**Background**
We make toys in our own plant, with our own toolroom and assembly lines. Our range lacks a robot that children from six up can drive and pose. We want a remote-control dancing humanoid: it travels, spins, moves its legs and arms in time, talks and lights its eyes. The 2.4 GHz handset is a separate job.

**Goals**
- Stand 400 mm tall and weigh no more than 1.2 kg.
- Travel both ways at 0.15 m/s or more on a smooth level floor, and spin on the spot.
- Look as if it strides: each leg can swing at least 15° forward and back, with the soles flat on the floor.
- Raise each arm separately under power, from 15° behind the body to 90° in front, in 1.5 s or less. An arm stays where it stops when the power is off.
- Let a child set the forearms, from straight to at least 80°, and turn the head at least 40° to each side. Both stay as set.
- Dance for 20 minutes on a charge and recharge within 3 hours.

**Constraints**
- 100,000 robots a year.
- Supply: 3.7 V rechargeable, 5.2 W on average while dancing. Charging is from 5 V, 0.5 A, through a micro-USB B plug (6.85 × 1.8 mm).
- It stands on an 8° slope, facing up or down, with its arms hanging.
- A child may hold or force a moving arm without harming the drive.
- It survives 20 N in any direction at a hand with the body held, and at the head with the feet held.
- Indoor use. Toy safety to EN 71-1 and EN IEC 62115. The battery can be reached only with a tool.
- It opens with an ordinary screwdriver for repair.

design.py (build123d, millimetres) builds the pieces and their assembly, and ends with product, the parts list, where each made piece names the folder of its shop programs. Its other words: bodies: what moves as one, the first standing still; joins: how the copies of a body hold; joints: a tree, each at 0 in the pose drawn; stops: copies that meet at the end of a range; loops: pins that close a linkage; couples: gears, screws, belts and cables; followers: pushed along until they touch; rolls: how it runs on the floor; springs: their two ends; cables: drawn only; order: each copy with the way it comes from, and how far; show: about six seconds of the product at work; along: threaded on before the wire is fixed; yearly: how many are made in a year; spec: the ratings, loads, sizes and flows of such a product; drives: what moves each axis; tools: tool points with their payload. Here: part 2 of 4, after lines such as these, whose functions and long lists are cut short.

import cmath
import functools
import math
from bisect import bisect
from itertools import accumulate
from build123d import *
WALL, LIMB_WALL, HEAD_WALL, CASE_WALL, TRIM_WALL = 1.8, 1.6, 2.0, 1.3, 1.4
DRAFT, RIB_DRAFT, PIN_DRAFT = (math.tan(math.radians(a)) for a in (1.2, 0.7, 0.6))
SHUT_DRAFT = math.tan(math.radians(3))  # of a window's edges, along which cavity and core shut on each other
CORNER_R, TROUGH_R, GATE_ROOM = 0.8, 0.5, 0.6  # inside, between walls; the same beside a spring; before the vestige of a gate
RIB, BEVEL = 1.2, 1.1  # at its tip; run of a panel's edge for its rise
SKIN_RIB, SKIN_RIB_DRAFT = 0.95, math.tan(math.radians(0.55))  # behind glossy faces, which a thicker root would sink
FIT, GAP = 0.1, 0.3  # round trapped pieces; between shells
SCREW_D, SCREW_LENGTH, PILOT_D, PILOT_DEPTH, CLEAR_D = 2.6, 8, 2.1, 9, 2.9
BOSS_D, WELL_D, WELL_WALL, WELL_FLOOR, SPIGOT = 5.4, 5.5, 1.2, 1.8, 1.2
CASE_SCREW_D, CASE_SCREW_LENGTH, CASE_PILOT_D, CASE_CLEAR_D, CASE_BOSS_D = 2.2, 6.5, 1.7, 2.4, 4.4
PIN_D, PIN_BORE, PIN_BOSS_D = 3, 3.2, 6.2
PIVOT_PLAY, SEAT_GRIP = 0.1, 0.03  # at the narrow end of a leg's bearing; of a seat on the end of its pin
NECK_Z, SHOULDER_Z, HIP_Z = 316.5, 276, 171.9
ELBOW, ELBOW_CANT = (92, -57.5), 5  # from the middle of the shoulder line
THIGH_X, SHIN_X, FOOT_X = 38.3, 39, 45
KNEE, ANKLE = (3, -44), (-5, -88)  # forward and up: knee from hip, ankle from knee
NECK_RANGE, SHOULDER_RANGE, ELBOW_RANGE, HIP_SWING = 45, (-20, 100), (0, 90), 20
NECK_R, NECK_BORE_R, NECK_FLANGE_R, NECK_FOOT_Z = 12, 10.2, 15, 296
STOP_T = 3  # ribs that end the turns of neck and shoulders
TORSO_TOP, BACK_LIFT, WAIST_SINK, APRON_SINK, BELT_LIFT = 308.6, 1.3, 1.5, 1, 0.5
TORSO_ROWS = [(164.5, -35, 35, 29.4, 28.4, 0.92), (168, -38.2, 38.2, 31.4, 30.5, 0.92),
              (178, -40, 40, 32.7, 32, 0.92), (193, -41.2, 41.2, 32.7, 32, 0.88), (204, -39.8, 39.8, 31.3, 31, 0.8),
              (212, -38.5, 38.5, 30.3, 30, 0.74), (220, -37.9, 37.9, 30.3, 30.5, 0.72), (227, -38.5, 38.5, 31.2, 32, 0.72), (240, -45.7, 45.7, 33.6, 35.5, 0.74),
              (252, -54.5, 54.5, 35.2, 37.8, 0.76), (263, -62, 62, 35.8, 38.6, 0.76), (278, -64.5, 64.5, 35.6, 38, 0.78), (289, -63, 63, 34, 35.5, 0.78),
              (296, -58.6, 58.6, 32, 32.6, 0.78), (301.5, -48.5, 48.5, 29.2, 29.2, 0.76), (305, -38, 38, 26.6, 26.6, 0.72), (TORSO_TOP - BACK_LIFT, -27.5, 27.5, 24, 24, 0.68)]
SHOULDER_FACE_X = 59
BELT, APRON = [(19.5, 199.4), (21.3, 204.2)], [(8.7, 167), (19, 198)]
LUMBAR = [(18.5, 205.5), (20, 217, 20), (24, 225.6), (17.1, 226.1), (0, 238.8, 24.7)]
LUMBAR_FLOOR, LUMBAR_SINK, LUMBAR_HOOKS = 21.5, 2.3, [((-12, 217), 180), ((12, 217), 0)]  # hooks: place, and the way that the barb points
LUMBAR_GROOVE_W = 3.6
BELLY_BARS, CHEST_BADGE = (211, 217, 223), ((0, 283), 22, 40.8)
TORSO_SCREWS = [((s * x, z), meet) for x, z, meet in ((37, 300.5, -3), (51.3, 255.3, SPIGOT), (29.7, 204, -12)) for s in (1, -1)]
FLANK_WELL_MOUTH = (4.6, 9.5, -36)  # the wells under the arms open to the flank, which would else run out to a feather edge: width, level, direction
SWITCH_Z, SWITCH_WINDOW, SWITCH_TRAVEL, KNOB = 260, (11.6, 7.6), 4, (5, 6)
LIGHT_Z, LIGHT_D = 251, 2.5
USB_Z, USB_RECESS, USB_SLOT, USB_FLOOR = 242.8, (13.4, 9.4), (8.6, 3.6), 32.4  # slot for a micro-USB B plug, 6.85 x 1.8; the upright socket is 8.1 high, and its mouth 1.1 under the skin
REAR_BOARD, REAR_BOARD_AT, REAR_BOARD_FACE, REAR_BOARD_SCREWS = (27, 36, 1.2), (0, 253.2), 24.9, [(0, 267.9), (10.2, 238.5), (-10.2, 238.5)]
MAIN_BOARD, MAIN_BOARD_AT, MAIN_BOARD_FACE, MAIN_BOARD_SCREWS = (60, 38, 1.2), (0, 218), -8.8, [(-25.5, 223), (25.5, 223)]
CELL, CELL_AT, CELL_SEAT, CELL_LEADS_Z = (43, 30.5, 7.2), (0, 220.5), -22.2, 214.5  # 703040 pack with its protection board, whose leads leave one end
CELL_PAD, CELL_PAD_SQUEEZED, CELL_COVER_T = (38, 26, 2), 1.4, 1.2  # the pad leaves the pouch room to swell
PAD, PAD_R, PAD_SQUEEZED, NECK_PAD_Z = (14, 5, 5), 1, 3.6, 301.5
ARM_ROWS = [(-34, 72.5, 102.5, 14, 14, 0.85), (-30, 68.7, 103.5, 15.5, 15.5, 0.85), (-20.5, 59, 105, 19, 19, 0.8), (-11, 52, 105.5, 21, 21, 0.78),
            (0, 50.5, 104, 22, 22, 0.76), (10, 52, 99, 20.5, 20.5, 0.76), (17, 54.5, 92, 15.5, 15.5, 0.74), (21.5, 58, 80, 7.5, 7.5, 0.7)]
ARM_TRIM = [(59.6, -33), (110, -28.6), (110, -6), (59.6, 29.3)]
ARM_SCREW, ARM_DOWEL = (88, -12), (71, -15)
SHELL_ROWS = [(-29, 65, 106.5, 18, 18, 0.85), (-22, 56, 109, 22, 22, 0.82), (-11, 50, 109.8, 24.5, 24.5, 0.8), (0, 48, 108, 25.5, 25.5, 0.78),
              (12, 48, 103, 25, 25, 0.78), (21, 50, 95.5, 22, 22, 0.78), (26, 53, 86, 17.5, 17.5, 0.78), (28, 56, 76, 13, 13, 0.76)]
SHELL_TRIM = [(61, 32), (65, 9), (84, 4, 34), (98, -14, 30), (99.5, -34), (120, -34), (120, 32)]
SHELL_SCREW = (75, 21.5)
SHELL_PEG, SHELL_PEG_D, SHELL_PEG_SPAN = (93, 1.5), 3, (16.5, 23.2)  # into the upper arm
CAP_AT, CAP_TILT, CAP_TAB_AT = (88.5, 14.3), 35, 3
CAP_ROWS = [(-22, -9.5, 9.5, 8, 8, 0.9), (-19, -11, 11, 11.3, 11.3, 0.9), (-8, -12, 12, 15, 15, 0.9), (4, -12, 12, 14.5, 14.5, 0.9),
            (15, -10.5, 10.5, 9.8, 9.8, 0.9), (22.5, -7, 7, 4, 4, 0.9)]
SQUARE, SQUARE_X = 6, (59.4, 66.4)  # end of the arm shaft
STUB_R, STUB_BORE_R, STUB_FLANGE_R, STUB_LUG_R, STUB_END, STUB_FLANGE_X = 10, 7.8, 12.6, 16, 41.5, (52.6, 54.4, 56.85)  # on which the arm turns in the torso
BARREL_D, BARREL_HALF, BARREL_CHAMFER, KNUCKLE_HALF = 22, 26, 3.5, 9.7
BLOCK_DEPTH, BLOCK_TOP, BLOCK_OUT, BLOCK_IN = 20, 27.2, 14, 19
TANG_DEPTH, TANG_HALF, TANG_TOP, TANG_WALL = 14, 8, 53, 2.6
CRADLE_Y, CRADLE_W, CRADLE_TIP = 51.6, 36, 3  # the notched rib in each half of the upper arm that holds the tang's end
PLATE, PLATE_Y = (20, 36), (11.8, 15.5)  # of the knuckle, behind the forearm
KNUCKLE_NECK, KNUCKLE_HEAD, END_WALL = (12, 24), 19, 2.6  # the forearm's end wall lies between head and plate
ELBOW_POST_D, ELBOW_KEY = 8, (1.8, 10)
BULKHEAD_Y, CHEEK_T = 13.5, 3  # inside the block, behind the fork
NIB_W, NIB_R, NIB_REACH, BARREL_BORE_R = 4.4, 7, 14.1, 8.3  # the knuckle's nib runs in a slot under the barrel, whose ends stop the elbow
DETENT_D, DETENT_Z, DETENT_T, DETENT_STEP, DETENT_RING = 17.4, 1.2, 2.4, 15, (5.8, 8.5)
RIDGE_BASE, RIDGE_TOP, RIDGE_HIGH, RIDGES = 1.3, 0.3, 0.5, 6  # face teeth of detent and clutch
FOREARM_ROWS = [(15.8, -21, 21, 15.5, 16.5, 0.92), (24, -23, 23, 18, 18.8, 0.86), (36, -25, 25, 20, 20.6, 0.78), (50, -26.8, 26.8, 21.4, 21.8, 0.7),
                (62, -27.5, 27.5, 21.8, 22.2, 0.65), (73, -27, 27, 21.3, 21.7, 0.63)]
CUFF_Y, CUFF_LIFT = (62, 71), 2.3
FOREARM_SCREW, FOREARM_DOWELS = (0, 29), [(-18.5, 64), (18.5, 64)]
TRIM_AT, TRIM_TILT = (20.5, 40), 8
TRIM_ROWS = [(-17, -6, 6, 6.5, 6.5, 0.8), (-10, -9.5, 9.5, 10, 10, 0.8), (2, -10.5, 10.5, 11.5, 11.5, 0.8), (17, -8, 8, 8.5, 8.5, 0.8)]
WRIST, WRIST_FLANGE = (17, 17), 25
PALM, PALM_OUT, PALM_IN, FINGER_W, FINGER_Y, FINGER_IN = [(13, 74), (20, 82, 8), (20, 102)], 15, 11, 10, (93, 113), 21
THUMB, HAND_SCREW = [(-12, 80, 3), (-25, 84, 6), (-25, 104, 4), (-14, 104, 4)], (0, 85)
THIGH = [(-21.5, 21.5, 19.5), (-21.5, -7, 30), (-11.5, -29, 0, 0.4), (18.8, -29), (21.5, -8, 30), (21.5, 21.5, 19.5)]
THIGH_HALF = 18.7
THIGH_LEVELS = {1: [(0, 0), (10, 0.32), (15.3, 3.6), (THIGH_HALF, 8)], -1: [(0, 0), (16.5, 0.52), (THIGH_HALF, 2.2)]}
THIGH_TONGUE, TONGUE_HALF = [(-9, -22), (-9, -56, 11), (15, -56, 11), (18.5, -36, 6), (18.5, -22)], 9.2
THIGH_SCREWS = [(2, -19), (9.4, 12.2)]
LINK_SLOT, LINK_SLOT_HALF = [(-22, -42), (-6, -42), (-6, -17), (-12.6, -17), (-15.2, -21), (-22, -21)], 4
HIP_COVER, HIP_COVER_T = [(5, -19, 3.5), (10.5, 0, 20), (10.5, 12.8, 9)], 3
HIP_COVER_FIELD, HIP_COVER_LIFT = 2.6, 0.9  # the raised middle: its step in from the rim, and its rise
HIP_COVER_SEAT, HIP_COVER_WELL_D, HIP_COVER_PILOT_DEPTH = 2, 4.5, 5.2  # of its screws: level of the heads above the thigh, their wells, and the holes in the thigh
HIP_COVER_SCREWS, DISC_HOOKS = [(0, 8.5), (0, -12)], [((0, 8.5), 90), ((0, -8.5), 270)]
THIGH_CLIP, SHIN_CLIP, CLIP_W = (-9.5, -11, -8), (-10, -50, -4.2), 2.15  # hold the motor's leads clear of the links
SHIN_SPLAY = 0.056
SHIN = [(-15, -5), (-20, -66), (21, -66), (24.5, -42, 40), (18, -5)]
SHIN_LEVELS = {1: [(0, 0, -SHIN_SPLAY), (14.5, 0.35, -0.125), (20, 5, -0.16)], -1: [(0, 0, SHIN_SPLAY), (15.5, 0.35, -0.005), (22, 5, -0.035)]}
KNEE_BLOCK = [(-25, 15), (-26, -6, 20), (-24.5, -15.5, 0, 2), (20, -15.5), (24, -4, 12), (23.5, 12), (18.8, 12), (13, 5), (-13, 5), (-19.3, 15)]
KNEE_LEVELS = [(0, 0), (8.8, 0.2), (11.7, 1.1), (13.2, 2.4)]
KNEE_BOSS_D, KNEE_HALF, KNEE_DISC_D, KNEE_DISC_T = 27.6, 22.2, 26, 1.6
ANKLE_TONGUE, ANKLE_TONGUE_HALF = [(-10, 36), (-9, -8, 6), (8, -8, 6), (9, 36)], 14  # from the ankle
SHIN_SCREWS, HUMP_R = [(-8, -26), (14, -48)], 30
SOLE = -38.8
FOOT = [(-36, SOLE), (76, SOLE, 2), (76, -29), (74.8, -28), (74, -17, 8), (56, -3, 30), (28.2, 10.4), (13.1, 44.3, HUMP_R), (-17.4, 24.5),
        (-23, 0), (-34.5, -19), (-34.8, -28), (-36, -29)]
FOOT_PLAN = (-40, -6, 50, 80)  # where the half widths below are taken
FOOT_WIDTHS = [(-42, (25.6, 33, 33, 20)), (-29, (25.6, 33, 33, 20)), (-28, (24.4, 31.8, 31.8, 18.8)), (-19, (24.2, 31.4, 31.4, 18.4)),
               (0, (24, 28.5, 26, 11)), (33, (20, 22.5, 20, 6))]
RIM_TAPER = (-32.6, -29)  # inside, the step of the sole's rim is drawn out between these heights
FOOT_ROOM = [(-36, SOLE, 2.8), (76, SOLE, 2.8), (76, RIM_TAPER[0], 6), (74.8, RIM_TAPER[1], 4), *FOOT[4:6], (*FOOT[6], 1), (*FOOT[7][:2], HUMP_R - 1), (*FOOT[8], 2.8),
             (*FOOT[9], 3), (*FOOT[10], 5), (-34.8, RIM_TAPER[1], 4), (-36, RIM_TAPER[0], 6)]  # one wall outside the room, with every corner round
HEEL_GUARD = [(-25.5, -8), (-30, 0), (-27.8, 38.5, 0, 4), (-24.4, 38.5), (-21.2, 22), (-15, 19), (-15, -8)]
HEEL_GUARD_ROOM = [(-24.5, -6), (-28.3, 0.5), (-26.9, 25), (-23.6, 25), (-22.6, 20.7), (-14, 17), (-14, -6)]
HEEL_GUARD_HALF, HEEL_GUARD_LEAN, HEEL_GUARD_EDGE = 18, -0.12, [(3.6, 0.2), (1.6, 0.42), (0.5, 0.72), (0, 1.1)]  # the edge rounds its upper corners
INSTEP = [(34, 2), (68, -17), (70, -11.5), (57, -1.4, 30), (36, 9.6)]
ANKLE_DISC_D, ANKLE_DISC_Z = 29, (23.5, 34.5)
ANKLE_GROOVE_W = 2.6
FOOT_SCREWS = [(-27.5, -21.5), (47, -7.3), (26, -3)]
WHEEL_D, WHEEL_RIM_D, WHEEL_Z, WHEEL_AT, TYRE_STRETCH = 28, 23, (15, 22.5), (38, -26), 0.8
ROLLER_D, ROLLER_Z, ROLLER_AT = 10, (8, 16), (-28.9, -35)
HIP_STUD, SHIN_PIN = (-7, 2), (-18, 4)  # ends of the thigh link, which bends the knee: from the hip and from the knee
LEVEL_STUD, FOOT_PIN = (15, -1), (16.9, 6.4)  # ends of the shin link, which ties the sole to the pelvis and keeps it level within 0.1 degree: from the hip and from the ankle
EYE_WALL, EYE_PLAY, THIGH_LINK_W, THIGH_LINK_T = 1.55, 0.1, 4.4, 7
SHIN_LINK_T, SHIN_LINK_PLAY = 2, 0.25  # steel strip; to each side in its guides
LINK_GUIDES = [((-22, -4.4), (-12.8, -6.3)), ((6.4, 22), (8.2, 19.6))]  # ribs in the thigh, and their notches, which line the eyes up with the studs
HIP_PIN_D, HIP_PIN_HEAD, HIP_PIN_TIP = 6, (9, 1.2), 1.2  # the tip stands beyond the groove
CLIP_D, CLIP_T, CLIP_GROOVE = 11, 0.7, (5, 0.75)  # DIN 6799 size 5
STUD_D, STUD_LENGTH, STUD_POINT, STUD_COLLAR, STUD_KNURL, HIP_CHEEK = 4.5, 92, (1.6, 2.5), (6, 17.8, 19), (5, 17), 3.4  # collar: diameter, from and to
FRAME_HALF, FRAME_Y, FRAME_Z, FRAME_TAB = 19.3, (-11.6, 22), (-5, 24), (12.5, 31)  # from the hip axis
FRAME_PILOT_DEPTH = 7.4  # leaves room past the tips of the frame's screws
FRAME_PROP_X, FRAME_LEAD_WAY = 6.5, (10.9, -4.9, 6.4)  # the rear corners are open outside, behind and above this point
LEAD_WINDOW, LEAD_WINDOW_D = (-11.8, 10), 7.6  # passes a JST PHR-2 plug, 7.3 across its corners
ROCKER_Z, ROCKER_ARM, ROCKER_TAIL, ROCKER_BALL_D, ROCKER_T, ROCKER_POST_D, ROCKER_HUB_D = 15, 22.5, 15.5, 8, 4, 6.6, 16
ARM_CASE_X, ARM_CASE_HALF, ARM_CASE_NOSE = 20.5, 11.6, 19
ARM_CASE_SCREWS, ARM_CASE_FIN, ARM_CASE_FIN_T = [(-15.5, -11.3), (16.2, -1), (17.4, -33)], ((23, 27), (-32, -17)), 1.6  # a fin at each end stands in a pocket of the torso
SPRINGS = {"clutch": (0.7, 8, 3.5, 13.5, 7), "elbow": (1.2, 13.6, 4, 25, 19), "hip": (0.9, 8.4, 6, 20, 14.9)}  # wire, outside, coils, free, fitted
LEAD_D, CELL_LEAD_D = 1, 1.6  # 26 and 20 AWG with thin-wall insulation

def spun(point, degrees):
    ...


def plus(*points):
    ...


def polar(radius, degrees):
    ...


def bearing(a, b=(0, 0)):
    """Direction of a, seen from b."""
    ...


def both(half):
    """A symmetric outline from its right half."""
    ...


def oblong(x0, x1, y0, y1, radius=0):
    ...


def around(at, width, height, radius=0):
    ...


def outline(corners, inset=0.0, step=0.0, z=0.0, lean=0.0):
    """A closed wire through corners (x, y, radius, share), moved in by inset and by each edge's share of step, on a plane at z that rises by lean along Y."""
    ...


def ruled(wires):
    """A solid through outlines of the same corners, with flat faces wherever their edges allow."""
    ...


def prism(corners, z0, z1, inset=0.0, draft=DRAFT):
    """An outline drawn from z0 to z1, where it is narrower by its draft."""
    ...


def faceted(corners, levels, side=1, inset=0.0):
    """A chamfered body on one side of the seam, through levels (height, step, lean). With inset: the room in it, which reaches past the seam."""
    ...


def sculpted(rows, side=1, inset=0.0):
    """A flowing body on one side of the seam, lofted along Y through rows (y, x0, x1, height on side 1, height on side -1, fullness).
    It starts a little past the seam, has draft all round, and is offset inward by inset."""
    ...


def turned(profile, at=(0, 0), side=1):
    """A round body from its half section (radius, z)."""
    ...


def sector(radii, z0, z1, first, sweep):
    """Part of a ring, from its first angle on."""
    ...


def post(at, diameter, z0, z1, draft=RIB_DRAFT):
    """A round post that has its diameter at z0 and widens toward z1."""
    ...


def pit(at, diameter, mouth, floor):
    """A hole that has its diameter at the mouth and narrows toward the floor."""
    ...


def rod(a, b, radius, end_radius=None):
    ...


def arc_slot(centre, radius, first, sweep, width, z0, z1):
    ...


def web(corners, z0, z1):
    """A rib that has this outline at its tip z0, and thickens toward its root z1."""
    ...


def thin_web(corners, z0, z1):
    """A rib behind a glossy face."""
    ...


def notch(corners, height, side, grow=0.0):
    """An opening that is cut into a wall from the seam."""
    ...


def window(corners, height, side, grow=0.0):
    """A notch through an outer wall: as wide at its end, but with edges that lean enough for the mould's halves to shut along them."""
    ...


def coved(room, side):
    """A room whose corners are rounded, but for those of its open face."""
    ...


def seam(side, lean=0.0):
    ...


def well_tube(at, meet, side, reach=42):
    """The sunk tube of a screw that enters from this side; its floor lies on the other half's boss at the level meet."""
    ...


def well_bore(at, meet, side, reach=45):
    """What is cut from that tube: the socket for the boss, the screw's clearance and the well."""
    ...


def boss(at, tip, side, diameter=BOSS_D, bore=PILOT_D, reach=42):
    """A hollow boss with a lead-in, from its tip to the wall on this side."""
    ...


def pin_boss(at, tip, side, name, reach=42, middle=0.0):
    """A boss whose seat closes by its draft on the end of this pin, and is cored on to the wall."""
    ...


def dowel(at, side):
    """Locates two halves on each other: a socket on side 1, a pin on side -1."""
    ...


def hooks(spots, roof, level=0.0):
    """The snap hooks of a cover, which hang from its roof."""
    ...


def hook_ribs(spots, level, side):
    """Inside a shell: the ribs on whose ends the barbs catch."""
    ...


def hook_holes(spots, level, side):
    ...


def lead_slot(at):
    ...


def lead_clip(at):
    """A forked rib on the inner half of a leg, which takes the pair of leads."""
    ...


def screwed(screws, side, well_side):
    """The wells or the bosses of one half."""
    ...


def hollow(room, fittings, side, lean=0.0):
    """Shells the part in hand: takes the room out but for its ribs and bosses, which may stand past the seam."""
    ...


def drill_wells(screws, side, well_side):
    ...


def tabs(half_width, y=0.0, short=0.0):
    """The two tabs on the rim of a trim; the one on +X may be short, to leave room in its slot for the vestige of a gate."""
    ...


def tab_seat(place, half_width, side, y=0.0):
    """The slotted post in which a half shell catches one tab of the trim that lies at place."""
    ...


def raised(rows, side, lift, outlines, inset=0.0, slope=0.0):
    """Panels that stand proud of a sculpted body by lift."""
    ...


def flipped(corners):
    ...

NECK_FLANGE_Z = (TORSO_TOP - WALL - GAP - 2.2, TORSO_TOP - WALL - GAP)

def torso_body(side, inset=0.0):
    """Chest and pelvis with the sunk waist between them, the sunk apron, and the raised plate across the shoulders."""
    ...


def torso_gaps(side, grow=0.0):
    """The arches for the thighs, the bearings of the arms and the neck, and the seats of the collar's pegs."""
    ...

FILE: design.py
def torso_webs(side):
    """Thin webs that bear the ends of neck and arms, low pockets for the fins of the arm gearboxes, and props whose shelves stand on the rim of the hip frame."""
    webs = [thin_web(oblong(-15, 15, NECK_FOOT_Z + 0.9, NECK_FOOT_Z + 0.9 + SKIN_RIB), 0, side * 42)]
    (root, _), (low, high) = ARM_CASE_FIN
    wall, rim = side * (FIT - FRAME_Y[0] if side > 0 else FIT + FRAME_Y[1]), HIP_Z + FRAME_Z[1] + 0.04
    for hand in (1, -1):
        inner = hand * (STUB_END + 1.6)
        webs.append(thin_web(around((inner, SHOULDER_Z), SKIN_RIB, 2 * STUB_R + 20), 0, side * 42))
        webs += [thin_web(around((inner, SHOULDER_Z + s * (STUB_R + 6)), 8, SKIN_RIB), side * 0.2, side * 42) for s in (1, -1)]  # stiffen it against folding sideways
        fin = oblong(*sorted((hand * ARM_CASE_X, hand * (ARM_CASE_X + ARM_CASE_FIN_T))), SHOULDER_Z + low, SHOULDER_Z + high)
        mouth = side * (root + FIT)
        webs.append(prism(fin, mouth, side * 42, -FIT - SKIN_RIB, -SKIN_RIB_DRAFT).cut(prism(fin, mouth - side, side * 43, -FIT - SKIN_RIB_DRAFT, SKIN_RIB_DRAFT)))
        webs.append(thin_web(oblong(*sorted((hand * FRAME_PROP_X, hand * (FRAME_PROP_X + SKIN_RIB))), HIP_Z, rim + 0.5), wall, side * 42))
    brackets = [oblong(x - SKIN_RIB / 2, x + SKIN_RIB / 2, rim + 0.5, rim + 5) for x in (-FRAME_PROP_X - SKIN_RIB / 2, 0, FRAME_PROP_X + SKIN_RIB / 2)]
    tip = wall - side * (LIMB_WALL + 0.6)
    return [*webs, thin_web(oblong(-FRAME_PROP_X - 1.6, FRAME_PROP_X + 1.6, rim, rim + SKIN_RIB), tip, side * 42), *(thin_web(b, tip + side * 0.2, side * 42) for b in brackets)]


def shoulder_stops():
    """Ribs on the side walls, whose ends meet the lug on each arm's stub: the upper one when it is raised, the lower one when it swings back."""
    raised_by, lowered_by = math.tan(math.radians(SHOULDER_RANGE[1] - 90)) - DRAFT, math.tan(math.radians(SHOULDER_RANGE[0]))
    stops = []
    for hand in (1, -1):
        for low, lean in ((STUB_LUG_R - STOP_T, raised_by), (0.8 - STUB_LUG_R, lowered_by)):
            section = oblong(*sorted((hand * STUB_FLANGE_X[0], hand * SHOULDER_FACE_X)), low, low + STOP_T)
            stops.append(ruled([outline(section, z=0.03, lean=lean), outline(section, -RIB_DRAFT * 42, z=42)]).moved(Pos(Y=SHOULDER_Z)))
    return stops


def usb_recess(wall=0.0):
    """The oval dish that lets a plug's grip reach the socket."""
    ovals = [Wire([Edge.make_ellipse(USB_RECESS[0] / 2 + wall + more, USB_RECESS[1] / 2 + wall + more, Plane((0, USB_Z, z)))])
             for z, more in ((USB_FLOOR - wall, -0.8), (40, 1.2))]
    return Solid.make_loft(ovals, ruled=True)


def lumbar_pocket(wall=0.0):
    """With a shallow groove in its lower wall, in which the vestige of the panel's gate lies."""
    low = LUMBAR[0][1]
    groove = oblong(-LUMBAR_GROOVE_W / 2, LUMBAR_GROOVE_W / 2, low - GATE_ROOM, low + 2)
    return prism(both(LUMBAR), LUMBAR_FLOOR - wall, 40, -0.15 - wall, -RIB_DRAFT).fuse(prism(groove, LUMBAR_FLOOR - wall, 40, -wall, -RIB_DRAFT))


def flank_well_mouths():
    (wide, level, turn), (at, _) = FLANK_WELL_MOUTH, TORSO_SCREWS[2]
    mouth = [plus(at, spun(c, turn)) for c in oblong(0, WELL_D + 2, -wide / 2, wide / 2)]
    return [prism(corners, level, 30, draft=-DRAFT) for corners in (mouth, flipped(mouth))]


def make_torso_rear():
    with BuildPart() as torso:
        add(torso_body(1))
        add(raised(TORSO_ROWS, 1, BELT_LIFT, [both(BELT)], slope=BEVEL))
        stops = [web(oblong(-STOP_T / 2, STOP_T / 2, NECK_FLANGE_Z[0], TORSO_TOP), NECK_R + GAP, 42), *shoulder_stops()]
        posts = [boss(at, REAR_BOARD_FACE, 1, CASE_BOSS_D, CASE_PILOT_D) for at in REAR_BOARD_SCREWS]
        ties = [web(around(plus(at, (0, 4.2)), 6, 2.6), 0, 42) for at, _ in TORSO_SCREWS[:2]]  # from the upper wells to the wall
        fittings = [*screwed(TORSO_SCREWS, 1, 1), *ties, *torso_webs(1), *stops, *posts, usb_recess(1.2), lumbar_pocket(LIMB_WALL)]
        fittings += hook_ribs(LUMBAR_HOOKS, LUMBAR_FLOOR, 1)
        hollow(torso_body(1, WALL), fittings, 1)
        add([*torso_gaps(1), usb_recess(), lumbar_pocket(), *flank_well_mouths()], mode=Mode.SUBTRACT)
        drill_wells(TORSO_SCREWS, 1, 1)
        with BuildSketch(Plane.XY.offset(USB_FLOOR - 3)):
            with Locations((0, SWITCH_Z)):
                RectangleRounded(*SWITCH_WINDOW, 0.5)
            with Locations((0, LIGHT_Z)):
                Circle(LIGHT_D / 2)
            with Locations((0, USB_Z)):
                RectangleRounded(*USB_SLOT, 1)
        extrude(amount=12, mode=Mode.SUBTRACT)
        add(hook_holes(LUMBAR_HOOKS, LUMBAR_FLOOR, 1), mode=Mode.SUBTRACT)
    return torso.part


def chest_badge(inset=0.0):
    at, d, face = CHEST_BADGE
    if inset:
        return post(at, d - 2 * inset - 2, -face + inset + 0.6, -30)
    return turned([(0, 33), (d / 2 + 0.2, 33), (d / 2, face - 0.8), (d / 2 - 1, face), (d / 2 - 2.5, face), (d / 2 - 3.2, face - 0.6), (0, face - 0.6)], at, -1)


CELL_COVER_FACE = CELL_SEAT + CELL[2] + CELL_PAD_SQUEEZED


def cell_bay():
    """Ribs under the cell, and a fence all round it with a gap for its leads."""
    room = around(CELL_AT, CELL[0] + 2 * GAP, CELL[1] + 2 * GAP, 1)
    fence = prism(room, CELL_COVER_FACE, -42, -SKIN_RIB, -SKIN_RIB_DRAFT).cut(prism(room, CELL_COVER_FACE + 1, -43, 0, SKIN_RIB_DRAFT))
    gap = prism(around((CELL[0] / 2, CELL_LEADS_Z), 6, 4 * CELL_LEAD_D), CELL_COVER_FACE + 1, CELL_SEAT + 1)
    return [fence.cut(gap), *(thin_web(around((x, CELL_AT[1]), SKIN_RIB, CELL[1] + 1.5), CELL_SEAT, -42) for x in (-15, -5, 5, 15))]


def make_cell_cover():
    """Shuts the cell's bay off from the solder pins of the main board, which holds it down by its collars."""
    top, bore = CELL_COVER_FACE + CELL_COVER_T, BOSS_D + 2 * GAP
    with BuildPart() as cover:
        with BuildSketch(Plane.XY.offset(CELL_COVER_FACE)):
            with Locations(CELL_AT):
                RectangleRounded(CELL[0] + 2 * (GAP + SKIN_RIB), CELL[1] + 2 * (GAP + SKIN_RIB), 2)
            with Locations((0, MAIN_BOARD_SCREWS[0][1])):
                SlotCenterToCenter(math.dist(*MAIN_BOARD_SCREWS), bore + 2 * RIB + 0.4)
        extrude(amount=CELL_COVER_T)
        add([post(at, bore + 2 * RIB, MAIN_BOARD_FACE, top) for at in MAIN_BOARD_SCREWS])
        add(thin_web(around((0, CELL_AT[1] + CELL[1] / 2 + GAP), CELL[0] - 4, SKIN_RIB), MAIN_BOARD_FACE, top))  # backs the board where its plugs are pushed in
        add([post(at, bore - 0.2, MAIN_BOARD_FACE, CELL_COVER_FACE) for at in MAIN_BOARD_SCREWS], mode=Mode.SUBTRACT)
    return cover.part


def make_torso_front():
    frame_screws = [(s * FRAME_TAB[0], HIP_Z + FRAME_TAB[1] - 3.5) for s in (1, -1)]
    with BuildPart() as torso:
        add(torso_body(-1))
        add(raised(TORSO_ROWS, -1, BELT_LIFT, [both(BELT)], slope=BEVEL))
        add(raised(TORSO_ROWS, -1, -0.6, [around((0, y), 26 + 4 * k, 4, 1.5) for k, y in enumerate(BELLY_BARS)]))
        add(chest_badge())
        posts = [boss(at, MAIN_BOARD_FACE, -1) for at in MAIN_BOARD_SCREWS]
        posts += [boss(at, -FRAME_Y[1], -1) for at in frame_screws]
        pad_seat = [thin_web(around((x, NECK_PAD_Z - 1), SKIN_RIB, PAD[1] + 1), -NECK_R - PAD_SQUEEZED, -42) for x in (-5, 0, 5)]
        fittings = [*screwed(TORSO_SCREWS, -1, 1), *torso_webs(-1), *posts, *cell_bay(), *pad_seat]
        hollow(torso_body(-1, WALL).fuse(chest_badge(WALL)), fittings, -1)
        add(torso_gaps(-1), mode=Mode.SUBTRACT)
        add([pit(at, PILOT_D, -FRAME_Y[1], -FRAME_Y[1] - FRAME_PILOT_DEPTH) for at in frame_screws], mode=Mode.SUBTRACT)
    return torso.part


def lumbar_body(inset=0.0):
    return sculpted(TORSO_ROWS, 1, LUMBAR_SINK + inset) & prism(both(LUMBAR), LUMBAR_FLOOR - bool(inset), 40, inset)


def make_lumbar_panel():
    with BuildPart() as panel:
        add(lumbar_body())
        add(lumbar_body(TRIM_WALL + TRIM_WALL / 2).solid().offset_3d([], TRIM_WALL / 2), mode=Mode.SUBTRACT)  # a room with round corners
        add(hooks(LUMBAR_HOOKS, 5.6, LUMBAR_FLOOR))
    return panel.part


# ================================================================ Upper arm and shoulder shell: X outward, Y up, side 1 behind

ARM_SCREWS, SHELL_SCREWS = [(ARM_SCREW, -TANG_DEPTH / 2 + 0.6)], [(SHELL_SCREW, -6)]
CAP_PLACE = Plane((*CAP_AT, 0), x_dir=(0, 0, 1), z_dir=(*polar(1, 90 - CAP_TILT), 0)).location
CAP_HALF = max(row[2] for row in CAP_ROWS)


def upper_arm_body(side, inset=0.0):
    return sculpted(ARM_ROWS, side, inset) & prism(ARM_TRIM, -side * 0.7 * bool(inset), side * 30, inset, RIB_DRAFT)


def tube_way(side, grow=0.0):
    """Room for the tube of the shoulder shell's screw."""
    return post(SHELL_SCREW, WELL_D + 2 * WELL_WALL + 0.7 + 2 * grow, -side, side * 30)


def arm_stub(side):
    """Half of the flanged tube that carries the arm in the torso; the front half bears the stop lug, a quarter turn long."""
    (lug, near, far), root = STUB_FLANGE_X, ARM_TRIM[0][0] + 0.8
    stub = turned([(0, STUB_END - 0.2), (STUB_R - 0.5, STUB_END), (STUB_R, STUB_END + 0.5), (STUB_R, near - 0.1), (STUB_FLANGE_R, near), (STUB_FLANGE_R, far - 0.05),
                   (STUB_R, far), (STUB_R, root), (0, root)])
    if side < 0:
        full = turned([(STUB_R - 1, lug - 0.15), (STUB_LUG_R, lug), (STUB_LUG_R, far - 0.25), (STUB_R - 1, far - 0.1)])
        stub = stub.fuse(full.cut(sector((STUB_R - 2, STUB_LUG_R + 1), lug - 1, far + 1, -math.degrees(DRAFT), 120)))
    return stub.rotate(Axis.Y, 90).split(seam(side))


def upper_arm_gaps(side, grow=0.0):
    """The bore of the stub, the square seat of the arm shaft and the mouth for the elbow's tang."""
    face = ARM_TRIM[0][0] + grow
    bore = turned([(0, STUB_END - 2), (STUB_BORE_R + grow, STUB_END - 2), (STUB_BORE_R + grow, face - 0.1), (0, face + 0.05)]).rotate(Axis.Y, 90)
    square = oblong(ARM_TRIM[0][0] - 2, SQUARE_X[1] + 1, -SQUARE / 2 - 0.05, SQUARE / 2 + 0.05)
    mouth = [plus(ELBOW, spun(c, ELBOW_CANT)) for c in oblong(-TANG_HALF - 1.5 * FIT, TANG_HALF + 1.5 * FIT, BLOCK_TOP - 2, BLOCK_TOP + 4)]
    return [bore, notch(square, SQUARE / 2 + 0.05, side, grow), window(mouth, TANG_DEPTH / 2 + FIT, side, grow)]


def tang_cradle(side):
    """A notched rib round the end of the elbow's tang. With the mouth it takes the forearm's leverage, which would else bend the screw's tube."""
    across = lambda width, thick: [plus(ELBOW, spun(c, ELBOW_CANT)) for c in around((0, CRADLE_Y), width, thick)]
    room = prism(across(2 * (TANG_HALF + FIT), 4), side * (TANG_DEPTH / 2 + FIT), 0, draft=-SHUT_DRAFT)
    return thin_web(across(CRADLE_W, SKIN_RIB), side * CRADLE_TIP, side * 30).cut(room)


def upper_arm_half(side):
    with BuildPart() as half:
        add([upper_arm_body(side), arm_stub(side)])
        far = SQUARE_X[1] - GAP
        seat = web(oblong(ARM_TRIM[0][0], far, -STUB_R, STUB_R), 0, side * 30)  # a box behind the stub
        seat = seat.cut(prism(oblong(ARM_TRIM[0][0] - 1, far - LIMB_WALL, RIB - STUB_R, STUB_R - RIB), -side, side * 31, draft=RIB_DRAFT))
        fittings = [*screwed(ARM_SCREWS, side, 1), dowel(ARM_DOWEL, side), seat, tang_cradle(side), tube_way(side, LIMB_WALL).split(seam(side))]
        hollow(coved(upper_arm_body(side, LIMB_WALL), side), fittings, side)
        add([*upper_arm_gaps(side), tube_way(side), post(SHELL_PEG, SHELL_PEG_D + 2 * FIT, side * SHELL_PEG_SPAN[0], side * 30)], mode=Mode.SUBTRACT)
        drill_wells(ARM_SCREWS, side, 1)
    return half.part


def shell_body(side, inset=0.0):
    return sculpted(SHELL_ROWS, side, inset) & prism(SHELL_TRIM, -side * 0.5 * bool(inset), side * 30, inset)


def shell_gaps(side, grow=0.0):
    """Room for the upper arm, and the window of the cap."""
    first, *middle, last = CAP_ROWS
    ends = [plus(CAP_AT, spun(c, -CAP_TILT)) for c in oblong(first[0], last[0], -5, 25)]
    longer = sculpted([(first[0] - 0.6, *first[1:]), *middle, (last[0] + 0.6, *last[1:])], 1, -0.3 - grow).moved(CAP_PLACE)
    opening = longer & prism(ends, -side * 1.5, side * 30, -FIT - grow - SHUT_DRAFT * (first[2] + 1.5), SHUT_DRAFT)
    top, _, _, high, *_ = ARM_ROWS[-1]
    crown = window(oblong(SHELL_TRIM[0][0], SHELL_TRIM[1][0] + 1, top - 5, top + GAP + FIT), high - GAP, side, grow)
    return [upper_arm_body(side, -GAP - grow), crown, opening]


def shell_half(side):
    seat, slot = tab_seat(CAP_PLACE, CAP_HALF, side, CAP_TAB_AT)
    with BuildPart() as half:
        add(shell_body(side))
        hollow(shell_body(side, LIMB_WALL), [seat], side)
        add([*shell_gaps(side), slot], mode=Mode.SUBTRACT)
        add(screwed(SHELL_SCREWS, side, 1)[0] & sculpted(SHELL_ROWS, side, LIMB_WALL / 2).fuse(post(SHELL_SCREW, 12, -9, 9 * side + 1, 0)))
        add(post(SHELL_PEG, SHELL_PEG_D, *(side * z for z in SHELL_PEG_SPAN)))
        drill_wells(SHELL_SCREWS, side, 1)
    return half.part


def trim_cup(rows, tab_at, short=0.0):
    """A hollow trim with a tab on each side."""
    with BuildPart() as cup:
        add(sculpted(rows))
        split(bisect_by=Plane.XY)
        add(tabs(max(row[2] for row in rows), tab_at, short))
        add(sculpted(rows, 1, 1.4), mode=Mode.SUBTRACT)
    return cup.part


def cap_gap(grow=0.0):
    return post(SHELL_SCREW, WELL_D + 2 * WELL_WALL + 0.7 + 2 * grow, -30, 30, 0).moved(CAP_PLACE.inverse())


def make_shoulder_cap():
    with BuildPart() as cap:
        add(trim_cup(CAP_ROWS, CAP_TAB_AT))
        add(cap_gap(), mode=Mode.SUBTRACT)
    return cap.part


# ================================================================ Elbow: X forward, Y up the upper arm, Z outward, side 1 outside

TANG_HOLE_Y = spun(plus(ARM_SCREW, (-ELBOW[0], -ELBOW[1])), -ELBOW_CANT)[::-1]
BLOCK = oblong(-BLOCK_DEPTH / 2, BLOCK_DEPTH / 2, 2, BLOCK_TOP - 0.2)
TANG = oblong(-TANG_DEPTH / 2, TANG_DEPTH / 2, BLOCK_TOP - 8, TANG_TOP, 1)
ELBOW_SCREW_Z = -KNUCKLE_HALF - 2


def elbow_parts(side, inset=0.0):
    wide, r = BLOCK_OUT if side > 0 else BLOCK_IN, BARREL_D / 2 - inset
    block = faceted(BLOCK, [(0, 0), (wide - 1.5, 0.2), (wide, 1.2)], side, inset)
    tang = faceted(TANG, [(0, 0), (TANG_HALF, 0.1)], side, inset and TANG_WALL)
    end, bevel = BARREL_HALF - inset, BARREL_CHAMFER - inset / 2
    barrel = turned([(0, 2), (r + 0.1, 2), (r - 0.2, end - bevel), (r - bevel, end), (0, end)], side=side)
    return block, tang, barrel


def elbow_body(side, inset=0.0):
    block, *parts = elbow_parts(side, inset)
    return block.fuse(*parts)


def elbow_room(side):
    block, *parts = elbow_parts(side, LIMB_WALL)
    return block.fuse(*(coved(part, side) for part in parts))


def elbow_gaps(side, grow=0.0):
    """The fork for the knuckle, the way for the upper arm's screw and, in the inner half, the slot for the knuckle's nib."""
    fork = window(oblong(-16, 16, -16, BARREL_D / 2 + GAP), KNUCKLE_HALF + 0.2, side, grow)
    y, z = TANG_HOLE_Y
    slot = prism(oblong(-NIB_W / 2, 16, -16, NIB_W / 2), -KNUCKLE_HALF, -NIB_REACH - GAP - grow, -0.04 - grow).cut(post((0, 0), 2 * NIB_R - 3, -9, -16))
    return [fork, rod((-12, y, z), (12, y, z), WELL_D / 2 + WELL_WALL + GAP + grow), *([slot] if side < 0 else [])]


def fork_bracing(side):
    """A bulkhead, thick cheeks and a thick root for the tang, which keep the block's walls from folding when the forearm is forced against a stop."""
    near = BLOCK_DEPTH / 2 - CHEEK_T
    outlines = [oblong(-12, 12, BULKHEAD_Y, BULKHEAD_Y + LIMB_WALL), *(oblong(*x, 5, BLOCK_TOP) for x in ((-12, -near), (near, 12)))]
    shoulder = web(oblong(-12, 12, BLOCK_TOP - CHEEK_T, BLOCK_TOP - 1), side * (TANG_HALF - TANG_WALL + 0.2), side * BARREL_HALF)  # under the tang's root
    outlines += [oblong(*x, BLOCK_TOP - CHEEK_T - 0.4, BLOCK_TOP - 1.2) for x in ((-11, TANG_WALL - TANG_DEPTH / 2 - 0.3), (TANG_DEPTH / 2 - TANG_WALL + 0.3, 11))]
    return [shoulder, *(web(rib, side * 0.2, side * BARREL_HALF) for rib in outlines)]


def elbow_recess(wall=0.0):
    return post((0, 0), WELL_D - 1.2 + 2 * wall, -wall, 30)


def make_elbow_outer():
    with BuildPart() as half:
        add(elbow_body(1))
        hollow(elbow_room(1), [dowel((0, BLOCK_TOP - 7), 1), *fork_bracing(1)], 1)
        add(elbow_gaps(1), mode=Mode.SUBTRACT)
        top = BARREL_HALF - 1
        add(turned([(0, ELBOW_SCREW_Z), (BOSS_D / 2, ELBOW_SCREW_Z), (BOSS_D / 2, ELBOW_SCREW_Z + 1.4), (ELBOW_POST_D / 2 - 0.5, ELBOW_SCREW_Z + 1.4),
                    (ELBOW_POST_D / 2 - 0.2, ELBOW_SCREW_Z + 2), (ELBOW_POST_D / 2 + 0.2, top), (0, top)]))
        add(web(around((0, 0), *ELBOW_KEY), DETENT_Z + 0.2, top))  # keeps the detent washer from turning
        seat = DETENT_Z + DETENT_T + SPRINGS["elbow"][4]
        add([web(around((0, 0), *size), seat, top) for size in ((RIB, 13.6), (13.6, RIB))])  # spring seat
        add([pit((0, 0), PILOT_D, ELBOW_SCREW_Z, ELBOW_SCREW_Z + PILOT_DEPTH), elbow_recess()], mode=Mode.SUBTRACT)
    return half.part


def elbow_inner_recess(wall=0.0):
    floor = ELBOW_SCREW_Z - WELL_FLOOR + wall
    return turned([(0, floor), (WELL_D / 2 + wall, floor), (WELL_D / 2 + 0.2 + wall, 5 - BARREL_HALF + wall), (6 + wall, 3 - BARREL_HALF + wall), (6.2 + wall, -30), (0, -30)])

def make_right_elbow_inner():
    with BuildPart() as half:
        add(elbow_body(-1))
        near, far, top = NIB_W / 2 - FIT, NIB_W / 2 + 2.6, -KNUCKLE_HALF - 0.9
        backing = [web(rib, top, -BARREL_HALF) for rib in (oblong(-far, -near, -12, -0.5), oblong(0.5, 12, near, far))]  # behind the ends of the slot
        backing.append(turned([(BARREL_BORE_R, -KNUCKLE_HALF), (BARREL_D / 2 - 0.2, -KNUCKLE_HALF), (BARREL_D / 2, -BARREL_HALF), (BARREL_BORE_R - 0.2, -BARREL_HALF)]))
        hollow(elbow_room(-1), [dowel((0, BLOCK_TOP - 7), -1), well_tube((0, 0), ELBOW_SCREW_Z, -1), elbow_inner_recess(WELL_WALL - 0.1), *backing, *fork_bracing(-1)], -1)
        add([*elbow_gaps(-1), elbow_inner_recess(), well_bore((0, 0), ELBOW_SCREW_Z, -1)], mode=Mode.SUBTRACT)
    return half.part


def ridges(count, radii, z, way, over=0.0):
    """Radial face teeth that stand on the level z and point along way; with over, the grooves that take them."""
    section = [(s * (RIDGE_BASE / 2 + 0.1), z - way * 0.1) for s in (1, -1)] + [(s * RIDGE_TOP / 2, z + way * RIDGE_HIGH) for s in (-1, 1)]
    tooth = Solid.extrude(Face(Wire.make_polygon([(radii[0] - over, y, h) for y, h in section])), (radii[1] - radii[0] + 2 * over, 0, 0))
    return [tooth.rotate(Axis.Z, 360 * k / count) for k in range(count)]


def make_knuckle():
    """The forearm's side of the elbow; the forearm lies along -Y."""
    (thick, wide), (near, far) = PLATE, PLATE_Y
    inside = FOREARM_ROWS[0][0] + END_WALL + 0.4
    with BuildPart() as knuckle:
        for side in (1, -1):
            add(post((0, 0), BARREL_D - 0.2, side * KNUCKLE_HALF, 0))
            add(prism(oblong(-7.5, 7.5, -near - 1, -6), 0, side * KNUCKLE_HALF))
            add(faceted(oblong(-thick / 2, thick / 2, -far, -near), [(0, 0), (wide / 2 - 1, 0.2), (wide / 2, 0.9)], side))
            for x in (1, -1):  # neck and head inside the forearm
                add(prism(around((x * (KNUCKLE_NECK[0] - LIMB_WALL) / 2, -(far + inside) / 2), LIMB_WALL, inside - far + 1), 0, side * KNUCKLE_NECK[1] / 2, draft=RIB_DRAFT))
            add(prism(around((0, -inside - 0.9), KNUCKLE_HEAD, 1.8), 0, side * KNUCKLE_NECK[1] / 2, draft=RIB_DRAFT))
        add(prism(oblong(-5, 5, -inside - 0.5, -far + 0.5), -1, 1, draft=0))
        for side in (1, -1):
            pocket = post((0, 0), BARREL_D - 2 * LIMB_WALL - 0.6, side * DETENT_Z, side * 12)
            add([pocket, prism(oblong(-5.4, 5.4, -near + 0.6, -5), side * DETENT_Z, side * KNUCKLE_HALF * 1.01, draft=-RIB_DRAFT)], mode=Mode.SUBTRACT)
        add(post((0, 0), ELBOW_POST_D + 2.6, -KNUCKLE_HALF, -1))  # hub
        add(prism(oblong(-NIB_W / 2, NIB_W / 2, -near - 1, -NIB_R), -1, -NIB_REACH, -DRAFT * (KNUCKLE_HALF - 1)))  # nib
        add([post((0, 0), ELBOW_POST_D + 2 * FIT, 0, z) for z in (12, -12)], mode=Mode.SUBTRACT)
        add(ridges(360 // DETENT_STEP, DETENT_RING, DETENT_Z, -1, 0.2), mode=Mode.SUBTRACT)
    return knuckle.part


def make_detent_washer():
    with BuildPart() as washer:
        with BuildSketch():
            Circle(DETENT_D / 2)
            Circle(ELBOW_POST_D / 2 + 0.15, mode=Mode.SUBTRACT)
            Rectangle(ELBOW_KEY[0] + 0.25, ELBOW_KEY[1] + 0.3, mode=Mode.SUBTRACT)
        extrude(amount=DETENT_T)
        add(ridges(RIDGES, DETENT_RING, 0, -1))
    return washer.part


# ================================================================ Forearm and hand

FOREARM_SCREWS, HAND_SCREWS = [(FOREARM_SCREW, 0)], [(HAND_SCREW, 0)]
TRIM_PLACE = Plane((*TRIM_AT, 0), x_dir=(0, 0, -1), z_dir=(*polar(1, -TRIM_TILT), 0)).location
TRIM_TAB_AT = 2


def forearm_gaps(side, grow=0.0):
    """The mouths for knuckle and wrist, and the window of the trim."""
    ends = [(FOREARM_ROWS[0][0] + 0.8, KNUCKLE_NECK[::-1]), (FOREARM_ROWS[-1][0] - 0.8, WRIST)]
    mouths = [window(around((0, y), wide + 3 * FIT, 5), high / 2 + FIT, side, grow) for y, (wide, high) in ends]
    return [*mouths, sculpted(TRIM_ROWS, 1, -0.2 - grow).moved(TRIM_PLACE)]


def forearm_body(side, inset=0.0):
    cuff = raised(FOREARM_ROWS, side, CUFF_LIFT, [oblong(-40, 40, *CUFF_Y)], inset)
    return sculpted(FOREARM_ROWS, side, inset).fuse(*cuff)


def forearm_room(side):
    """With round corners, and a thick wall at the end that the knuckle's head pulls on."""
    end = FOREARM_ROWS[0][0]
    room = sculpted(FOREARM_ROWS, side, LIMB_WALL).cut(web(oblong(-30, 30, end, end + END_WALL), -side * 2, side * 24))
    cuff, = raised(FOREARM_ROWS, side, CUFF_LIFT, [oblong(-40, 40, *CUFF_Y)], LIMB_WALL)
    return coved(room, side).fuse(coved(cuff, side))


def end_wall_bracing(side):
    """Gussets beside the knuckle's head and over it; the middle one ties the screw's boss to the end wall."""
    end, root, beside = FOREARM_ROWS[0][0], side * 24, KNUCKLE_NECK[1] / 2 + 1.5
    over = KNUCKLE_HEAD / 2 + 0.6
    gussets = [(s * x, end + 12, z) for s in (-1, 1) for x, z in ((beside, 0.4), (beside / 2, over))] + [(0, FOREARM_SCREW[1] - 2, over)] * (side > 0)
    return [web(oblong(x - RIB / 2, x + RIB / 2, end + 0.5, y), side * z, root) for x, y, z in gussets]


def forearm_half(side):
    seat, slot = tab_seat(TRIM_PLACE, max(row[2] for row in TRIM_ROWS), side, TRIM_TAB_AT)
    with BuildPart() as half:
        add(forearm_body(side))
        split(bisect_by=seam(side))
        hollow(forearm_room(side), [*screwed(FOREARM_SCREWS, side, -1), *(dowel(at, side) for at in FOREARM_DOWELS), seat, *end_wall_bracing(side)], side)
        add([*forearm_gaps(side), slot], mode=Mode.SUBTRACT)
        drill_wells(FOREARM_SCREWS, side, -1)
    return half.part


def make_forearm_trim():
    with BuildPart() as trim:
        add(trim_cup(TRIM_ROWS, TRIM_TAB_AT, GATE_ROOM - FIT))
    return trim.part


def hand_parts(side, inset=0.0):
    """Palm, wrist, fingers and thumb of half a fist: X away from the thumb, Y along the forearm, side 1 its back."""
    end = FOREARM_ROWS[-1][0]
    deep, reach = (PALM_OUT, PALM_OUT + 1) if side > 0 else (PALM_IN, FINGER_IN)
    parts = [faceted(oblong(-WRIST[1] / 2, WRIST[1] / 2, end - 4, end + 6), [(0, 0), (WRIST[0] / 2, 0.1)], side, inset)]
    for k in range(4):
        finger = around(((k - 1.5) * (FINGER_W - 0.4), sum(FINGER_Y) / 2), FINGER_W, FINGER_Y[1] - FINGER_Y[0] - abs(k - 1.8))
        tip = [(*c[:2], 4.2 if c[1] > FINGER_Y[0] + 5 else 0, 2.6 if j == 2 else 0.7) for j, c in enumerate(finger)]
        parts.append(faceted(tip, [(0, 0), (reach - 5, 0.3), (reach - 1.2, 1.3), (reach, 2.6)], side, inset))
    parts.append(faceted(THUMB, [(0, 0), (4, 0.1), (7, 2.4)] if side > 0 else [(0, 0), (FINGER_IN - 5, 0.3), (FINGER_IN - 2, 2.6)], side, inset))
    return [faceted(both(PALM), [(0, 0), (deep - 4, 0.25), (deep, 3.5)], side, inset), *parts]


def hand_body(side, inset=0.0):
    palm, *parts = hand_parts(side, inset)
    return palm.fuse(*parts)


def hand_room(side):
    """Smaller rooms, grown by the radius of their corners."""
    palm, *parts = (part.offset_3d([], CORNER_R) for part in hand_parts(side, LIMB_WALL + CORNER_R))
    return palm.fuse(*parts)


def hand_half(side):
    flange = FOREARM_ROWS[-1][0] - LIMB_WALL - 0.4
    with BuildPart() as half:
        add(hand_body(side))
        add(prism(oblong(-WRIST_FLANGE / 2, WRIST_FLANGE / 2, flange - 2.1, flange), 0, side * (WRIST[0] / 2 - 0.5), draft=RIB_DRAFT))
        hollow(hand_room(side), screwed(HAND_SCREWS, side, -1), side)
        drill_wells(HAND_SCREWS, side, -1)
    return half.part


# ================================================================ Leg: X forward, Y up, Z outward, side 1 outside

THIGH_WELLS = [(at, 5) for at in THIGH_SCREWS]
SHIN_WELLS = [(at, 9 - SHIN_SPLAY * at[1]) for at in SHIN_SCREWS]
FOOT_WELLS = [(at, 11) for at in FOOT_SCREWS]
KNEE_SHIFT, ANKLE_SHIFT = THIGH_X - SHIN_X, FOOT_X - SHIN_X  # of the thigh's and the foot's seam from the shin's
LINK_SHIFT = THIGH_X - FOOT_X  # of the links from the foot's seam


def swing_slot(centre, pin, swing, width, z0, z1):
    """The arc in which a pin of the next link runs."""
    return arc_slot(centre, math.hypot(*pin), bearing(pin) - swing, 2 * swing, width, z0, z1)


def thigh_parts(side, inset=0.0):
    return faceted(THIGH, THIGH_LEVELS[side], side, inset), faceted(THIGH_TONGUE, [(0, 0), (TONGUE_HALF - 0.8, 0.15), (TONGUE_HALF, 0.8)], side, inset)


def thigh_body(side, inset=0.0):
    ham, tongue = thigh_parts(side, inset)
    return ham.fuse(tongue)


def thigh_room(side):
    """With round corners."""
    return thigh_parts(side, LIMB_WALL + CORNER_R)[0].offset_3d([], CORNER_R).fuse(coved(thigh_parts(side, LIMB_WALL)[1], side))


def thigh_gaps(side, grow=0.0):
    """The slot behind the knee for the thigh link, the fork for the motor's leads, and the slit in front for the shin link."""
    return [window(LINK_SLOT, LINK_SLOT_HALF, side, grow), window(oblong(-5, 25, KNEE[1] - 15, KNEE[1] - 3), TONGUE_HALF - LIMB_WALL - 1, side, grow),
            window(oblong(12, 25, KNEE[1] - 4, KNEE[1] + 13), SHIN_LINK_T / 2 + 2 * SHIN_LINK_PLAY, side, grow)]


def rocker_slot(wall=0.0):
    """The radial slot in the inner cheek in which an end of the rocker lies."""
    slot = oblong(-ROCKER_BALL_D / 2 - FIT, ROCKER_BALL_D / 2 + FIT, ROCKER_Z - 3, ROCKER_Z + 4.2, 0.6)
    return prism(slot, -THIGH_HALF + 7.2 + wall, -THIGH_HALF - 1, -wall, -RIB_DRAFT)


def link_guides(side):
    """Notched ribs that hold both links in line, so that their eyes meet the points of the studs when the closed leg is pushed on."""
    y, halves = THIGH_CLIP[1], (THIGH_LINK_T / 2 + GAP, SHIN_LINK_T / 2 + SHIN_LINK_PLAY)
    guides = [thin_web(oblong(*span, y - SKIN_RIB / 2, y + SKIN_RIB / 2), side * 0.1, side * 30).cut(notch(oblong(*gap, y - 2, y + 2), half, side))
              for (span, gap), half in zip(LINK_GUIDES, halves)]
    return guides if side > 0 else [guides[0].cut(lead_slot(THIGH_CLIP)), guides[1]]


def thigh_half(side):
    hip_bore, cheek = HIP_PIN_D + PIVOT_PLAY, (HIP_CHEEK - THIGH_HALF, -THIGH_HALF)
    with BuildPart() as half:
        add(thigh_body(side))
        fittings = [post((0, 0), hip_bore + 2 * EYE_WALL, side * (THIGH_LINK_T / 2 + GAP), side * THIGH_HALF), *screwed(THIGH_WELLS, side, -1), *link_guides(side)]
        if side > 0:
            fittings += [post(at, CASE_BOSS_D, THIGH_HALF - HIP_COVER_PILOT_DEPTH - RIB, THIGH_HALF) for at in HIP_COVER_SCREWS]
        else:
            fittings += [rocker_slot(LIMB_WALL), swing_slot((0, 0), LEVEL_STUD, HIP_SWING, STUD_D + 2 * EYE_WALL, *cheek)]
        hollow(thigh_room(side), fittings, side)
        add(thigh_gaps(side), mode=Mode.SUBTRACT)
        add(post(KNEE, PIN_BOSS_D, side * (SHIN_LINK_T / 2 + 2 * SHIN_LINK_PLAY), side * (TONGUE_HALF - 1)))
        add([post((0, 0), hip_bore, side * THIGH_HALF, 0), post(KNEE, PIN_D + PIVOT_PLAY, side * TONGUE_HALF, 0)], mode=Mode.SUBTRACT)
        drill_wells(THIGH_WELLS, side, -1)
        if side > 0:
            add([pit(at, CASE_PILOT_D, THIGH_HALF, THIGH_HALF - HIP_COVER_PILOT_DEPTH) for at in HIP_COVER_SCREWS], mode=Mode.SUBTRACT)
        else:  # the ends of the front stud's slot stop the stride
            through = (cheek[0] + 0.01, cheek[1] - 1)
            add([swing_slot((0, 0), LEVEL_STUD, HIP_SWING - 0.35, STUD_D + 2 * FIT, *through), swing_slot((0, 0), HIP_STUD, HIP_SWING + 2, STUD_D + 2 * FIT, *through),
                 post(LEAD_WINDOW, LEAD_WINDOW_D, *through), rocker_slot()], mode=Mode.SUBTRACT)
    return half.part


def make_hip_cover():
    levels = [(0, 0), (HIP_COVER_T - 1.6, 0.1), (HIP_COVER_T, 1.6)]
    top, field = HIP_COVER_T + HIP_COVER_LIFT, both(HIP_COVER)
    with BuildPart() as cover:
        add(faceted(both(HIP_COVER), levels))
        add(prism(field, HIP_COVER_T, top, HIP_COVER_FIELD, BEVEL))
        add(faceted(both(HIP_COVER), levels, inset=1.4), mode=Mode.SUBTRACT)
        add(post((0, 0), CLIP_D, top - 1.3, 0), mode=Mode.SUBTRACT)  # room for the end of the hip pin
        add([web(oblong(-2.5, 2.5, *ys), 0, HIP_COVER_SEAT - 0.2) for ys in ((6.1, 12), (-14.5, -9.5))])  # stand on the thigh under the screws
        add([post(at, CASE_CLEAR_D, -1, top, 0) for at in HIP_COVER_SCREWS], mode=Mode.SUBTRACT)
        add([post(at, HIP_COVER_WELL_D, HIP_COVER_SEAT, top + 1) for at in HIP_COVER_SCREWS], mode=Mode.SUBTRACT)
    return cover.part


def shin_parts(side, inset=0.0):
    lean = -side * SHIN_SPLAY
    hump = post(ANKLE, 2 * (HUMP_R + 0.6 + inset), -side * 8, side * 36)
    calf = faceted(SHIN, SHIN_LEVELS[side], side, inset).cut(hump)
    block = faceted(KNEE_BLOCK, [(0, 0, lean), *KNEE_LEVELS[1:]], side, inset)
    r, end = KNEE_BOSS_D / 2 - inset, KNEE_HALF - inset
    barrel = turned([(0, 3), (r + 0.2, 3), (r - 0.05, end - 0.5), (r - 0.5, end), (0, end)], side=side)
    tongue = faceted([(*plus(c[:2], ANKLE), *c[2:]) for c in ANKLE_TONGUE], [(0, 0, lean), (ANKLE_TONGUE_HALF + side * ANKLE_SHIFT, 0.25)], side, inset)
    return block, calf, barrel, tongue


def shin_body(side, inset=0.0):
    block, calf, *parts = shin_parts(side, inset)
    return calf.fuse(block, *parts)


def shin_room(side):
    block, *parts = shin_parts(side, LIMB_WALL)
    return block.fuse(*(coved(part, side) for part in parts))


def shin_gaps(side, grow=0.0):
    """The fork for the thigh's tongue, the relief for the thigh link, the way out for the motor's leads and, in the inner half, that for the shin link."""
    fork = window(oblong(-18.4, 18.2, -2, 20), TONGUE_HALF + 0.4 + side * KNEE_SHIFT, side, grow)
    relief = window(oblong(-22, -16, 8, 19), LINK_SLOT_HALF + side * KNEE_SHIFT, side, grow)
    way = rod(*((ANKLE[0] - 0.5, ANKLE[1] - drop, -SHIN_SPLAY * (ANKLE[1] - drop)) for drop in (5, 11)), 2.2 + grow)
    slit = prism([plus(ANKLE, c) for c in ((4, 2), (18, 2), (18, 34), (4, 34))], KNEE_SHIFT - SHIN_LINK_T / 2 - 2 * SHIN_LINK_PLAY - grow, 7, FIT - grow, -SHUT_DRAFT)
    return [fork, relief, way, *([slit] if side < 0 else [])]


def shin_half(side):
    cheek = ANKLE_SHIFT + side * ANKLE_TONGUE_HALF
    with BuildPart() as half:
        add(shin_body(side))
        pivots = [pin_boss((0, 0), KNEE_SHIFT + side * (TONGUE_HALF + 0.2), side, "Pivot pin"), post(ANKLE, PIN_BOSS_D, cheek - side * 5, cheek)]
        ribs = [*hook_ribs(DISC_HOOKS, side * KNEE_HALF, side), *([lead_clip(SHIN_CLIP)] if side < 0 else [])]
        hollow(shin_room(side), [*screwed(SHIN_WELLS, side, -1), *pivots, *ribs], side, -SHIN_SPLAY)
        add(shin_gaps(side), mode=Mode.SUBTRACT)
        add(pin_boss(SHIN_PIN, KNEE_SHIFT + side * (THIGH_LINK_T / 2 + GAP), side, "Shin link pin", KNEE_LEVELS[-1][0] - 1))
        add(post(ANKLE, PIN_D + PIVOT_PLAY, cheek + side * 0.01, cheek - side * 6), mode=Mode.SUBTRACT)
        add([post((0, 0), KNEE_DISC_D + 2 * GAP, side * KNEE_HALF, side * 30), *hook_holes(DISC_HOOKS, side * KNEE_HALF, side)], mode=Mode.SUBTRACT)
        drill_wells(SHIN_WELLS, side, -1)
    return half.part


def make_knee_disc():
    r = KNEE_DISC_D / 2
    with BuildPart() as disc:
        add(turned([(0, 0), (r, 0), (r, KNEE_DISC_T - 0.7), (r - 0.7, KNEE_DISC_T), (r - 3.5, KNEE_DISC_T), (r - 4, KNEE_DISC_T - 0.4), (0, KNEE_DISC_T - 0.4)]))
        add(hooks(DISC_HOOKS, 0.5))
    return disc.part


def heel_guard_room(side, inset):
    return prism(HEEL_GUARD_ROOM, -side, side * (HEEL_GUARD_HALF - 3 - inset), inset - LIMB_WALL)


def foot_body(side, inset=0.0):
    plans = [Wire.make_polygon([*((x, y, side * (w - inset * 1.05)) for x, w in zip(FOOT_PLAN, widths)), (FOOT_PLAN[-1], y, -side * 3), (FOOT_PLAN[0], y, -side * 3)])
             for y, widths in FOOT_WIDTHS]
    boot = prism(FOOT, -side * bool(inset), side * 36, inset, RIB_DRAFT) & ruled(plans)
    levels = [(0, 0), *((HEEL_GUARD_HALF - less, step, HEEL_GUARD_LEAN) for less, step in HEEL_GUARD_EDGE)]
    if inset:
        return boot.fuse(heel_guard_room(side, inset))
    return boot.fuse(faceted(HEEL_GUARD, levels, side), faceted(INSTEP, [(0, 0), (13, 0.25), (15, 1.2)], side))


def between(places, values, at):
    k = min(max(bisect(places, at) - 1, 0), len(places) - 2)
    return values[k] + (values[k + 1] - values[k]) * (at - places[k]) / (places[k + 1] - places[k])


def foot_room(side):
    """Its flank is one smooth face, which a radius joins to sole, toe, instep and heel."""
    heights = [FOOT_WIDTHS[0][0], *RIM_TAPER, *(y for y, _ in FOOT_WIDTHS[3:])]
    width = lambda x, y: between(heights, [between(FOOT_PLAN, widths, x) for _, widths in FOOT_WIDTHS], y) - LIMB_WALL * 1.1
    flank = Face.make_surface_from_array_of_points([[(x, y, side * width(x, y)) for x in range(-38, 84, 4)] for y in range(-41, 34, 2)], tol=0.05, min_deg=3, max_deg=3)
    boot = Solid.extrude(flank, (0, 0, -side * 40)) & prism(FOOT_ROOM, -side, side * 36, LIMB_WALL, RIB_DRAFT)
    return coved(boot, side).fuse(coved(heel_guard_room(side, LIMB_WALL), side))


def foot_gaps(side, grow=0.0):
    """The mouth for the shin's tongue, and the windows of wheels and rollers in the sole."""
    mouth = window([(-12.5, 18), (12, 18), (17.5, 29), (0, 36), (-18.5, 28.5)], ANKLE_TONGUE_HALF + GAP, side, grow)
    wheels = window(around((WHEEL_AT[0], SOLE + 0.5), 20.5, 4), WHEEL_Z[1] + 1, side, grow)
    rollers = window(around((ROLLER_AT[0], SOLE + 0.5), ROLLER_D, 3.6), ROLLER_Z[1] + GAP, side, grow)
    return [mouth, wheels, rollers]


def ankle_pocket(side, wall=0.0):
    return post((0, 0), ANKLE_DISC_D + 0.4 + 2 * wall, side * (ANKLE_DISC_Z[0] - wall), side * 40)


def ankle_grooves(side):
    """In the pocket's wall, for the vestige of the disc's gate, whichever way round the disc is snapped in."""
    return prism(around((0, 0), ANKLE_DISC_D + 2 * GATE_ROOM, ANKLE_GROOVE_W), side * ANKLE_DISC_Z[0], side * 40, draft=-RIB_DRAFT)
